# Swing-top glass storage jar

**Who and why**
- Home cooks keep dry goods and pickles for months. They want to see the contents and open the jar daily, without loose lids or tools.

**Product**
- A kitchen storage jar of glass with a swing-top lid that stays attached.
- 300,000 a year.

**Size**
- At least 1.4 litres to the brim.
- Mouth at least 70 mm wide, for a spoon or small hand.
- Shut, at most 220 mm high and 160 mm across in any direction, clamp included.
- Empty, at most 1.1 kg.

**Use**
- Shuts with at most 40 N from a finger. Needs at least 5 N to open, so that a brush of the hand does not release it.
- The lid opens at least 100 degrees and stays open.
- Open and empty, the jar stands on a 10 degree slope.
- Shut and full of water, it can be lifted by its lid.
- 5,000 openings.

**Seal**
- Keeps air and damp out, also with 0.02 bar above outside pressure. It is not a canning jar or pressure vessel.
- Takes the flat spare ring sold for jars: 70 mm inside, 97 mm outside, 3 mm thick.
- The ring comes off by hand for washing.

**Environment**
- Vinegar and brine inside for months; splashes outside.
- Stored at 0 to 40 °C, washed at up to 80 °C.
- Sudden temperature steps of up to 30 °C.
- Everything that touches food must be food-safe.

# The design

**What the lid has to resist**

A full jar weighs about 0.95 + 1.6 = 2.55 kg, so lifting it by the lid pulls with 25 N. Pressure of 0.02 bar on the 85 mm sealing circle adds 0.002 N/mm² x 5,675 mm² = 11 N. These are small loads. The hard part is pressing a ring evenly on glass that is never quite flat, with a chain of glass, rubber and wire whose lengths scatter by about 0.8 mm in ordinary production.

**Volume inside the clamp's reach**

The lever must hang outside the shoulder and stay within 80 mm of the axis. I make the body 114 mm across the flats and about 128 mm across rounded corners. A round body 114 mm across would hold about 1.45 L, with little left for variation in the glass; the rounded square holds about 1.6 L.

The wall is 3.5 mm. At 5 mm it would add some 80 cm³ of glass, or 0.2 kg, and break the mass limit.

The lid is glass too. A stamped stainless lid would be lighter, but salt and vinegar can pit it over months, and it hides the contents. With a glass lid, only glass and the ring face the food.

**A ring that follows wavy glass**

The spare ring fixes the seat at 70 x 97 mm. I order the rim and the lid each flat to 0.2 mm, so together they may be 0.4 mm out. Between two flat faces, a 3 mm ring squeezed 0.4 mm would have no squeeze left in the hollows.

So the lid carries two ribs, 1 mm high, with their facing edges at radii 38.5 and 46.5 mm. The rim's crown, at 42.5 mm, first bends the ring 1 mm up between them and then squeezes it 0.4 mm, or 13%. The bending is soft travel that follows the glass. Outside the crown the rim falls away 2 mm, which leaves room for the ring's edge.

The ring is food-grade silicone of 30 Shore A, soft enough to bend this way. It sits on a 72 mm spigot, stretched 2.9%, behind a bulge of about 74.6 mm. The 80 mm mouth clears that bulge by 2.7 mm a side.

**Pulling the lid down at its edge**

A bail across the top is the simple clamp. But 217 N in the middle of a 97 mm span gives 217 x 97 / 4 = 5,260 Nmm, which in 2.4 mm wire is about 3,900 MPa. It would need much thicker wire.

I put a wire ring in a groove round the lid instead. A tongue at its front takes the clasp, and two eyes at its back take the hinge. The clasp pulls with an estimated 110 N at 53 mm from the axis and the hinge with 107 N at 57 mm, nearly equal moments, so the lid stays close to level. Together they press 217 N / 267 mm = 0.8 N/mm on the rim.

**Over centre, with the wires as the spring**

The lever turns in the neck wire, 57.5 mm from the axis. A loop hangs from its 12 mm crank and hooks over the tongue. From pivot to tongue is 22.4 mm; adding the crank gives 34.4 mm, against a loop 32.7 mm long. So the wires and ring must give 1.7 mm as the lever passes dead centre. With the pivot 3 mm further out, and the tongue and the loop's joint where they are, they would have to give 4.0 mm.

I estimate the chain's rate at 38 N/mm, so the pull peaks near 110 + 1.7 x 38 = 175 N. The lever then rests 38 degrees past dead centre, where the loop's legs land on two shoulders of the neck wire. The pull passes 5.0 mm inside the pivot and the lever is 36.4 mm long, so opening starts at 110 x 5.0 / 36.4 = 15 N.

A stiff band clamp would leave only the rubber to absorb the scatter in length. Here the tongue and the front of the neck wire are formed 16 and 20 degrees away from their shut shape, and that preload makes the pull.

**One wire for five pieces**

All five are 2.4 mm stainless spring wire, 1.4310 NS. It needs no coat, and its ends are chamfered for the hands. The highest stress in use, at nominal sizes, is estimated at 1,060 MPa at dead centre, against about 1,330 MPa from which I count on the wire to spring back. Stress at a given deflection grows with diameter, so 3 mm wire would use up that whole margin. Stiffness grows with its fourth power, so 2 mm wire would give about half the pull.

**Hinge without a weld**

The neck wire must open to pass the bead. Welding it shut on the jar would soften the drawn wire. Instead its two rear legs end in inturned hinge pins, and an oval link round the legs keeps them from spreading. The lid wire's eyes turn on the pins. Their tails come up under the link and stop the lid at about 120 degrees.

There the lid, ring and lid wire, about 0.19 kg, stand 103 mm behind the axis and move the centre of mass 20 mm back. The foot's flat reaches 45 mm, and the centre of mass is about 112 mm up, so the jar tips at about 12 degrees. A foot of 30 mm radius would tip at 5.

**Making it at 300,000 a year**

- **Jar:** pressed and blown, annealed, and bought from a glassworks. That asks for a round heel and shoulder, a pushed-up base, and mould seams that stop below the sealing rim.
- **Lid:** pressed in a split mould, annealed, and bought with the jar. The split forms the wire groove; the hollow tapers and the ribs have sloped flanks.
- **Ring:** compression moulded and post-cured, parted at its edge, away from the sealing band.
- **Wires:** formed from coil on a CNC wire former. Bends are 2.6 mm or more at the centre line, and eyes have a 2.8 mm bore for running play. The loop's length, the lever's crank and the drop of the hinge eyes are gauged, since they set the pull.

**Putting it together**

1. Inspect the glass. Spread the neck wire into its groove, squeeze its rear legs and slip the link over them.
2. Stretch the ring over the spigot and spring the lid wire into the lid's groove.
3. Hold the lid tilted open, squeeze its eyes together and let them spring onto the hinge pins.
4. Hook in one end of the lever and spring in the other. Fit the loop to the raised lever in the same way.
5. Shut the clamp, check the snap, and leak-test samples.

**Check against the brief**

- **Capacity:** met, about 1.6 L against 1.4 L.
- **Mouth:** met, 80 mm against 70 mm.
- **Size:** met, 198.5 mm high; the lever's tip reaches about 72 mm from the axis, so at most 144 mm across; the limits are 220 and 160 mm.
- **Mass:** met, 0.95 kg against 1.1 kg: about 360 cm³ of glass at 2.5 g/cm³, plus 0.05 kg of wire and ring.
- **Lid and slope:** met, about 120 degrees against 100, and 12 degrees against 10. The open lid's weight lies 46 mm behind the hinge and keeps it open.
- **Shutting force:** to be tested; estimated at 17 N, and 26 N with dry wires.
- **Opening force:** met at nominal sizes, 15 N against 5 N. With every size at its slack limit the clasp pulls an estimated 50 N, which leaves 6.9 N with a new ring. It isn't shown for an old one: about 0.36 mm of set would use up the margin, so the ring's set must be measured.
- **Lifting by the lid:** met by calculation, 25 N against 217 N, or against an estimated 90 N at the slack limit.
- **Seal at 0.02 bar:** to be tested.
- **Spare ring:** it fits, and comes off by hand with 6.5% stretch. A firmer ring, say 50 Shore A, is squeezed less and relies more on bending; to be tested.
- **Food, splashes and temperature:** materials chosen to suit, but food-contact declarations for glass and ring are still needed; the glass's 30 °C step and brine on the wires are to be tested.
- **5,000 openings:** to be tested.

Some weak spots stay open. A chain more than about 1 mm tight gives the neck wire a slight set at its first closing, so the size limits must be narrowed to rule that out. A slack chain or wavy glass brings the squeeze below 10%, and the bent ring must then do the sealing; if it leaks, the glass must be flatter and the slack limit closer. Unlatched, the lid stands about 8 degrees ajar, so a finger must press it down while the loop is hooked on, and the wires can turn round the neck. That press has yet to be measured against the 40 N, and the buyer has yet to be asked whether the turning is acceptable.

design.py (build123d, millimetres) builds the pieces and their assembly, and ends with product, the parts list, where each made piece names the folder of its shop programs. Its other words: bodies: what moves as one, the first standing still; joins: how the copies of a body hold; joints: a tree, each at 0 in the pose drawn; after: joints that move first; holds_by: the pair that keeps a setting, or hand, or load; flexible: thin and springy; stops: copies that meet at the end of a range; order: each copy with the way it comes from, and how far; show: about six seconds of the product at work; slack: loose by nature, but captive; bends: pressed aside as the other moves; yearly: how many are made in a year; spec: the ratings, loads, sizes and flows of such a product; turn: leaves its place by turning.

FILE: design.py
"""Swing-top glass storage jar, 1.5 L, with an over-centre wire clamp."""
from math import acos, atan2, degrees, hypot, radians, sin, sqrt, tau

from build123d import *


# Jar. Rows are height, half width across the flats, half width across the corners
NECK_R, FLOOR_Z = 47.5, 6
HEEL = [(1.5, 46.5, 47), (3.5, 50.5, 54), (7.5, 54, 60)]
SIDES = [(15, 56, 63), (25, 56.5, 64), (50, 56.5, 64), (80, 57, 64), (105, 57, 63.5), (123, 57, 62.5),
         (135, 56, 61), (145, 54, 58), (151, 52, 54), (156, 49, 49), (160, NECK_R, NECK_R), (163, NECK_R, NECK_R), (167, NECK_R, NECK_R)]
INNER_HEEL = [(FLOOR_Z, 46, 50), (9, 50.5, 56)]
WALL, MOUTH_R = 3.5, 40
RIM_ROUND, RIM_LAND, RIM_FALL = 2.5, 3, 2  # the rim is rounded over, and falls away toward the bead, clear of the lid's outer rib
FOOT_R, FOOT_W, PUSH_UP, DOME_R = 46, 5, 3, 24
KNURLS, KNURL_W, KNURL_DEPTH = 96, 1.2, 0.4
RIM_Z, BEAD_R, BEAD_Z, RIDGE_Z, SEAM_R, SEAM_TURN = 183, 50, 177, 166.5, 0.25, -45
NECK_WIRE_Z = 170.8
GROOVE_PLAY, RING_PLAY = 0.3, 0.2  # room under and inside the neck wire; on the largest necks its legs give

# Gasket: the usual 70 x 97 jar ring, drawn as moulded, so the rim, the spigot and the lid's ribs stand into it.
GASKET_OD, GASKET_T = 97, 3
GASKET_ID, SQUEEZE, SHORE_A = 70, 0.4, 30  # squeezed so far between the rim's crown and the lid's seat

# Lid
SEAT_Z = RIM_Z + GASKET_T - SQUEEZE
# The gasket bridges two ribs, and the rim bends it up between them to the seat: that soft travel follows wavy glass and a tilted lid.
INNER_RIB_R, OUTER_RIB_R, RIB_H, RIB_ROUND = 38.5, 46.5, 1, 0.8  # the crests' facing edges, either side of the rim's crown
FLANGE_R, CROWN_R, CROWN_T, TOP_Z = GASKET_OD / 2, 45, 4, 198.5
LID_GROOVE_R, LID_WIRE_Z = 42, 191.3
DISH_R, DISH_FLOOR_R, DISH_DEPTH, RING_R, RING_W = 36, 31, 1.2, 17, 4
SPIGOT_R, SPIGOT_WALL, SPIGOT_Z, BULGE, ROOF_Z = 36, 4, 177, 1.5, 193  # the bulge keeps the gasket on, and centres the lid in the mouth

# Wire work, drawn with the clasp toward -y and mirrored: x sizes are half widths, pairs are (y, z).
WIRE, BEND_R, ROOT_R, EYE_RISE, END_BREAK = 2.4, 2.6, 4, 2.5, 0.3
WIRE_STEEL, WIRE_GRADE = "stainless spring steel 301", "EN 10270-3 1.4310-NS"  # spring-drawn; its wrap test is tighter than any bend here
PULL = Vector(0, 0, BEND_R - WIRE)  # a loaded pin lies this far off the centre of its eye
CLASP_TURN = -36  # the clasp's place round the neck
PIVOT = Vector(0, -57.5, 170)
CRANK, CRANK_ANGLE = 12, 26
KNUCKLE = PIVOT + Vector(0, 0, -CRANK).rotate(Axis.X, CRANK_ANGLE)  # loop in lever; inside the line from pivot to catch, 38 degrees past dead centre
CATCH = Vector(0, -53, 191.9)  # loop on tongue
REST = Vector(17, -48.9, NECK_WIRE_Z)  # the ring's shoulders stop the loop's legs, and so keep the shut lever off the glass
NECK_KINK = Vector(8.8, -52.7, NECK_WIRE_Z)
CROSS_BAR = Vector(8.5, -53, 167.5)
CRANK_X, LEVER_TIP_X = 11.8, 9
LEVER_BEND_R, LEVER_KNEE, LEVER_TIP = 5, (-68.5, 145), (-70.5, 136)  # a finger finds room under the tip
TONGUE_X, TONGUE_DIP, TONGUE_TIP = 7.6, (CATCH.Y, 189.1), (-60.5, 192.7)
TONGUE_ROOT = Vector(TONGUE_X, -48, LID_WIRE_Z)
LOOP_TOP_X, LOOP_X, LOOP_FOOT_X, LOOP_CRANK, LOOP_BOW = 11, 15.3, 14.4, (15, 20), 1.5
LEVER_PIN_X, LOOP_PIN_X = 5.5, 6  # ends short enough to be sprung into their eyes without yielding
KNEE = Vector(10.4, 67.5, 188.5)
KNEE_ROOT = Vector(KNEE.X, 47, LID_WIRE_Z)
HINGE = Vector(0, 57, NECK_WIRE_Z)
HINGE_X, HINGE_PIN_X = 13.2, 5.5
TAIL_END = (7.8, 7.5, -2.5)  # the tail of each hinge eye comes up under the link, and stops the open lid
WAIST_X, LINK_Y, LINK_GAP = 12.2, 51.4, 1.5

# Preload: the wires are drawn as they sit with the jar shut. Free, these bends are so many degrees more.
NECK_KINK_FREE, TONGUE_FREE = -20, -16  # the clasp pulls the lid's front down with 110 N, and with 50 N if all sizes lie at their slack limit
KNEE_ROOT_FREE, KNEE_FREE = -9, 6  # the hinge pulls its back down as hard, and slackens with the clasp
NECK_HOOP_FREE, LID_HOOP_FREE = -3, 5  # the neck wire presses outward in the link, and the lid wire clasps the lid

# Travel, degrees
LEVER_OPEN, LOOP_OPEN, LID_OPEN = 152.5, -128.5, 119.5


def body_sections(heel, wall=0, count=32):
    """Rounded squares at even steps on a smooth curve through the rows."""
    curve = Edge.make_spline([Vector(row) for row in heel + [(z, flat - wall, corner - wall) for z, flat, corner in SIDES]])
    faces = []
    for z, flat, corner in (curve @ (k / count) for k in range(count + 1)):
        points = [Vector(flat + (corner - flat) * sin(radians(2 * a)) ** 2, 0, z).rotate(Axis.Z, a) for a in range(0, 360, 15)]
        faces.append(Face(Wire([Edge.make_spline(points, periodic=True, parameters=list(range(len(points) + 1)))])))
    return faces


def profile(*corners):
    """A sketch to revolve, through corners (radius, height, rounding)."""
    with BuildSketch(Plane.XZ) as sketch:
        Polygon([(r, z) for r, z, _ in corners], align=None)
        for r, z, rounding in corners:
            if rounding:
                fillet(sketch.vertices().sort_by_distance((r, z))[0], rounding)
    return sketch.sketch


def make_jar():
    groove_r, groove_top, edge_z = NECK_R - RING_PLAY, NECK_WIRE_Z + WIRE / 2, RIM_Z - RIM_FALL
    groove_bottom = groove_top - WIRE - GROOVE_PLAY
    finish = profile((NECK_R - WALL + 1, RIDGE_Z - 6, 0), (BEAD_R, RIDGE_Z, 2), (BEAD_R, groove_bottom, 1.2), (groove_r, groove_bottom, 1),
                     (groove_r, groove_top, 1), (BEAD_R, groove_top, 0.8), (BEAD_R, BEAD_Z, 10), (FLANGE_R, edge_z, 1.5),
                     (MOUTH_R + RIM_LAND, RIM_Z, RIM_ROUND), (MOUTH_R, RIM_Z, RIM_ROUND), (MOUTH_R, RIDGE_Z, 4))
    foot = profile((0, 0, 0), (FOOT_R, 0, 1), (FOOT_R, PUSH_UP, 0), (DOME_R, FLOOR_Z + PUSH_UP, 30), (0, FLOOR_Z + PUSH_UP, 0))
    push_up = profile((0, 0, 0), (FOOT_R - FOOT_W, 0, 0), (DOME_R, PUSH_UP, 30), (0, PUSH_UP, 0))
    seam = profile((NECK_R, groove_top + 1, 0), (BEAD_R + SEAM_R, groove_top + 1, 0), (BEAD_R + SEAM_R, BEAD_Z, 10),
                   (FLANGE_R + 2 * SEAM_R, edge_z - 1, 0), (NECK_R, edge_z - 1, 0))
    outside, inside = body_sections(HEEL), body_sections(INNER_HEEL, WALL)
    with BuildPart() as jar:
        loft(outside)
        loft(inside, mode=Mode.SUBTRACT)
        revolve(finish, Axis.Z)
        revolve(foot, Axis.Z)
        revolve(push_up, Axis.Z, mode=Mode.SUBTRACT)
        with PolarLocations(FOOT_R - FOOT_W / 2, KNURLS):  # knurled standing ring
            Box(FOOT_W + 1, KNURL_W, 2 * KNURL_DEPTH, mode=Mode.SUBTRACT)
        extrude([Rot(0, 0, SEAM_TURN + side) * seam.face() for side in (0, 180)], SEAM_R, both=True)  # mould seams up the bead
    return jar.part


def make_lid():
    groove_bottom, dish_z = LID_WIRE_Z - WIRE / 2, TOP_Z - DISH_DEPTH
    hollow_r, rib_z = SPIGOT_R - SPIGOT_WALL, SEAT_Z - RIB_H
    bulge_z = rib_z - GASKET_T
    spigot = [(0, ROOF_Z, 0), (hollow_r - 2, ROOF_Z, 4), (hollow_r, SPIGOT_Z, 1.5), (SPIGOT_R, SPIGOT_Z, 1.5),
              (SPIGOT_R + BULGE, bulge_z - BULGE, 1), (SPIGOT_R, bulge_z, 0), (SPIGOT_R, rib_z, 0)]
    ribs = [(INNER_RIB_R, rib_z, RIB_ROUND), (INNER_RIB_R + RIB_H, SEAT_Z, RIB_ROUND), (OUTER_RIB_R - RIB_H, SEAT_Z, RIB_ROUND),
            (OUTER_RIB_R, rib_z, RIB_ROUND), (FLANGE_R - RIB_H, rib_z, RIB_ROUND)]
    side = [(FLANGE_R, SEAT_Z, 0.8), (FLANGE_R, groove_bottom, 3), (LID_GROOVE_R, groove_bottom, 1),
            (LID_GROOVE_R, groove_bottom + WIRE, 1), (CROWN_R, TOP_Z - CROWN_T, 2), (CROWN_R, TOP_Z, 2.5)]
    top = [(DISH_R, TOP_Z, 3), (DISH_FLOOR_R, dish_z, 3), (RING_R + RING_W / 2, dish_z, 0), (RING_R, TOP_Z, 2), (RING_R - RING_W / 2, dish_z, 0), (0, dish_z, 0)]
    outline = profile(*spigot, *ribs, *side, *top)
    with BuildPart() as lid:
        revolve(outline, Axis.Z)
    return lid.part


def make_gasket():
    with BuildPart() as gasket:
        with BuildSketch():
            Circle(GASKET_OD / 2)
            Circle(GASKET_ID / 2, mode=Mode.SUBTRACT)
        extrude(amount=GASKET_T)
    return gasket.part


def turn_out(ring, x, side):
    """Draws the bend by which a ring through (r, 0, z) turns outward, at the front (side -1) or the rear (1); gives its two ends."""
    y = side * sqrt((ring.X + ROOT_R) ** 2 - (x + ROOT_R) ** 2)
    inner, outer = ring.rotate(Axis.Z, degrees(atan2(y, x + ROOT_R))), Vector(x, y, ring.Z)
    TangentArc(outer, inner, tangent=(0, -side, 0))
    return inner, outer


def eye(before, centre, after, way):
    """Draws an eye round a pin along x, between the legs from two points (way 1 winds from +y to +z); gives its two ends."""
    def touch(point, side):
        _, y, z = point - centre
        return atan2(z, y) + side * acos(BEND_R / hypot(y, z))

    start = touch(before, way)
    turn = way * (way * (touch(after, -way) - start) % tau)
    points = [centre + Vector(before.X + (after.X - before.X) * k / 12, BEND_R, 0).rotate(Axis.X, degrees(start + turn * k / 12)) for k in range(13)]
    Spline(points, tangents=[(points[0] - before).normalized(), (after - points[-1]).normalized()], tangent_scalars=(1, 1))
    return points[0], points[-1]


def neck_wire_path():
    ring = Vector(NECK_R + WIRE / 2, 0, NECK_WIRE_Z)
    start = ring.rotate(Axis.Z, degrees(atan2(REST.Y, REST.X) + acos(ring.X / hypot(REST.X, REST.Y))))
    waist = (WAIST_X, LINK_Y + 0.3, NECK_WIRE_Z)  # the legs splay behind the link and keep it on
    with BuildLine() as path:
        end, rear = turn_out(ring, WAIST_X, 1)
        ThreePointArc(start, ring, end)
        top, bottom = eye(NECK_KINK, PIVOT - PULL, CROSS_BAR, 1)
        FilletPolyline(start, REST, (NECK_KINK.X, REST.Y, REST.Z), NECK_KINK, top, radius=BEND_R)
        FilletPolyline(bottom, CROSS_BAR, (0, CROSS_BAR.Y, CROSS_BAR.Z), radius=BEND_R)
        FilletPolyline(rear, waist, HINGE + (HINGE_X, 0, 0), HINGE + (HINGE_PIN_X, 0, 0), radius=BEND_R)
        mirror(about=Plane.YZ)
    return path.wire()


def lid_wire_path():
    ring, tail = Vector(LID_GROOVE_R + WIRE / 2, 0, LID_WIRE_Z), HINGE + TAIL_END
    with BuildLine() as path:
        start, front = turn_out(ring, TONGUE_X, -1)
        end, rear = turn_out(ring, KNEE.X, 1)
        ThreePointArc(start, ring, end)
        FilletPolyline(front, TONGUE_ROOT, (TONGUE_X, *TONGUE_DIP), (TONGUE_X, *TONGUE_TIP), (0, *TONGUE_TIP), radius=BEND_R)
        outer, inner = eye(KNEE, HINGE + PULL, tail, -1)
        FilletPolyline(rear, KNEE_ROOT, KNEE, outer, radius=BEND_R)
        Line(inner, tail)
        mirror(about=Plane.YZ)
    return path.wire()


def lever_path():
    corner, knee = PIVOT + (CRANK_X, 0, 0), Vector(CRANK_X - EYE_RISE, *LEVER_KNEE)
    with BuildLine() as path:
        start, end = eye(corner, KNUCKLE - PULL, knee, 1)
        FilletPolyline(PIVOT + (LEVER_PIN_X, 0, 0), corner, start, radius=BEND_R)
        FilletPolyline(end, knee, (LEVER_TIP_X, *LEVER_TIP), (0, *LEVER_TIP), radius=LEVER_BEND_R)
        mirror(about=Plane.YZ)
    return path.wire()


def catch_loop_path():
    reach = CATCH - KNUCKLE
    corners = [(LOOP_PIN_X, 0, 0), (LOOP_FOOT_X, 0, 0), (LOOP_X, LOOP_BOW, LOOP_CRANK[0]), (LOOP_TOP_X, LOOP_BOW, LOOP_CRANK[1]),
               (LOOP_TOP_X, 0, reach.length), (0, 0, reach.length)]
    with BuildLine() as path:
        FilletPolyline([KNUCKLE + (x, bow, 0) + reach.normalized() * rise for x, bow, rise in corners], radius=BEND_R)
        mirror(about=Plane.YZ)
    return path.wire()


def hinge_link_path():
    end = Vector(WAIST_X + WIRE - BEND_R, LINK_Y, NECK_WIRE_Z)
    top, bottom = end + (0, 0, BEND_R), end - (0, 0, BEND_R)
    with BuildLine() as path:
        Line((0, LINK_Y, bottom.Z), bottom)
        ThreePointArc(bottom, end + (BEND_R, 0, 0), top)
        Line(top, (LINK_GAP / 2, LINK_Y, top.Z))
        mirror(about=Plane.YZ)
    return path.wire()


def bent(path):
    """Round wire along a centre line, its cut ends chamfered."""
    with BuildPart() as piece:
        with BuildSketch(Plane(path @ 0, z_dir=path % 0)):
            Circle(WIRE / 2)
        sweep(path=path)
        chamfer(piece.faces().filter_by(GeomType.PLANE).edges(), END_BREAK)
    return piece.part


def make_neck_wire():
    return bent(neck_wire_path())


def make_lid_wire():
    return bent(lid_wire_path())


def make_lever():
    return bent(lever_path())


def make_catch_loop():
    return bent(catch_loop_path())


def make_hinge_link():
    return bent(hinge_link_path())


def placed(point):
    """A point or direction of the wire work, as it sits on the jar."""
    return list(Vector(point).rotate(Axis.Z, CLASP_TURN))


if __name__ == "__main__":
    clasp = Rot(0, 0, CLASP_TURN)
    assembly = Compound(children=[
        Location() * make_jar(),  # Jar-1
        Location() * make_lid(),  # Lid-1
        Pos(0, 0, SEAT_Z - GASKET_T) * make_gasket(),  # Gasket-1
        clasp * make_neck_wire(),  # Neck wire-1
        clasp * make_hinge_link(),  # Hinge link-1
        clasp * make_lid_wire(),  # Lid wire-1
        clasp * make_lever(),  # Lever-1
        clasp * make_catch_loop(),  # Catch loop-1
    ])

STAINLESS = {"material": WIRE_STEEL, "finish": "stainless steel"}
ACROSS, FRONT, BACK, UP = placed((-1, 0, 0)), placed((0, -1, 0)), placed((0, 1, 0)), [0, 0, 1]
SHUT, EASED, RAISED = {"lever": 0, "loop": 0}, {"lever": 80, "loop": -53}, {"lever": 135, "loop": -103}  # the loop's bar stays over the tongue's dip
FLIPPED, UNLATCHED = {**RAISED, "loop": LOOP_OPEN}, {"lever": 90, "loop": LOOP_OPEN}
product = {
    "name": "Swing-top glass storage jar, 1.5 L",
    "yearly": 300000,
    "pieces": {
        "Jar": {"bought": "soda-lime glass jar 1.5 L, wire-bail finish, groove 94.6 +-0.6, rim flat to 0.2", "material": "glass", "finish": "clear"},
        "Lid": {"bought": "soda-lime glass lid for a 70 x 97 ring, two-ribbed seat flat to 0.2", "material": "glass", "finish": "clear"},
        "Gasket": {"folder": "gasket", "material": "silicone", "shore_a": SHORE_A, "finish": "#f8690c plastic"},
        "Neck wire": {"folder": "neck_wire", **STAINLESS, "flexible": True},
        "Hinge link": {"folder": "hinge_link", **STAINLESS},
        "Lid wire": {"folder": "lid_wire", **STAINLESS, "flexible": True},
        "Lever": {"folder": "lever", **STAINLESS, "flexible": True},  # its long legs spread for fitting
        "Catch loop": {"folder": "catch_loop", **STAINLESS},
    },
    "bodies": {"jar": ["Jar-1", "Neck wire-1", "Hinge link-1"], "lid": ["Lid-1", "Gasket-1", "Lid wire-1"], "lever": ["Lever-1"], "loop": ["Catch loop-1"]},
    "joins": [
        ["Hinge link-1", "Neck wire-1", "snap"],  # over the splayed legs; the lid wire's eyes then shut it in
        ["Neck wire-1", "Jar-1", "snap"],  # sprung over the bead and tied by the link; unlatched, it can be turned round the neck
        ["Lid wire-1", "Lid-1", "snap"],  # sprung over the crown
        ["Gasket-1", "Lid-1", "snap"],  # stretched over the spigot's bulge
    ],
    "joints": [
        # The lever moves first. Shut, the loop's pull past dead centre holds it; raised, the hand does.
        {"name": "lever", "type": "hinge", "on": "jar", "moves": "lever", "at": placed(PIVOT), "axis": ACROSS, "range": [0, LEVER_OPEN], "holds_by": "hand"},
        # The loop hangs free in the lever's eyes. Its bar stays on the tongue until the lever is raised, and only then swings off.
        {"name": "loop", "type": "hinge", "on": "lever", "moves": "loop", "at": placed(KNUCKLE), "axis": ACROSS, "slack": True},
        # Unlatched, the hinge's pull tips the lid 8 degrees ajar; a finger presses it down while the loop is swung on or off.
        {"name": "lid", "type": "hinge", "on": "jar", "moves": "lid", "at": placed(HINGE), "axis": ACROSS, "range": [0, LID_OPEN], "after": UNLATCHED, "holds_by": "hand"},
    ],
    "stops": [{"joint": "lever", "at": 0, "between": ["Catch loop-1", "Neck wire-1"]},
              {"joint": "lever", "at": LEVER_OPEN, "between": ["Lever-1", "Lid wire-1"]},
              {"joint": "loop", "at": LOOP_OPEN, "between": ["Catch loop-1", "Lever-1"]},
              {"joint": "lid", "at": LID_OPEN, "between": ["Lid wire-1", "Hinge link-1"]}],
    "bends": [["Lid wire-1", "Catch loop-1"]],  # tongue, neck wire and gasket share the 1.7 of give at dead centre
    "order": [
        {"put": ["Jar-1"]},
        {"put": ["Neck wire-1"], "from": FRONT, "travel": 130, "turn": {"at": placed((0, CROSS_BAR.Y, CROSS_BAR.Z)), "axis": ACROSS, "angle": -30}},
        {"put": ["Hinge link-1"], "from": BACK, "travel": 20},
        {"group": "lid", "steps": [
            {"put": ["Lid-1"]},
            {"put": ["Gasket-1"], "from": [0, 0, -1], "travel": 15},
            {"put": ["Lid wire-1"], "from": FRONT, "travel": 130, "turn": {"at": placed((0, TONGUE_ROOT.Y, LID_WIRE_Z)), "axis": ACROSS, "angle": -30}}]},
        {"put": ["@lid"], "from": UP, "travel": 40},  # tilted open, its eyes squeezed together and let go onto the pins
        {"put": ["Lever-1"], "from": FRONT, "travel": 30},  # one end is hooked in, then the other sprung into its eye
        {"put": ["Catch loop-1"], "from": FRONT, "travel": 30},  # likewise into the raised lever's eyes, and only then hooked over the tongue
    ],
    "show": [{"move": EASED, "seconds": 0.6}, {"move": RAISED, "seconds": 0.4}, {"move": FLIPPED, "seconds": 0.3}, {"move": UNLATCHED, "seconds": 0.4},
             {"move": {"lid": LID_OPEN}, "seconds": 1.4}, {"move": {"lid": 0}, "seconds": 1.4},
             {"move": FLIPPED, "seconds": 0.4}, {"move": RAISED, "seconds": 0.3}, {"move": EASED, "seconds": 0.4}, {"move": SHUT, "seconds": 0.6}],
    "spec": {"size": [None, None, TOP_Z], "grams": 950, "celsius": [-20, 100],
             "loads": [{"joint": "lever", "newtons": 30}, {"in": "Jar-1", "bar": 0.02}]},
}
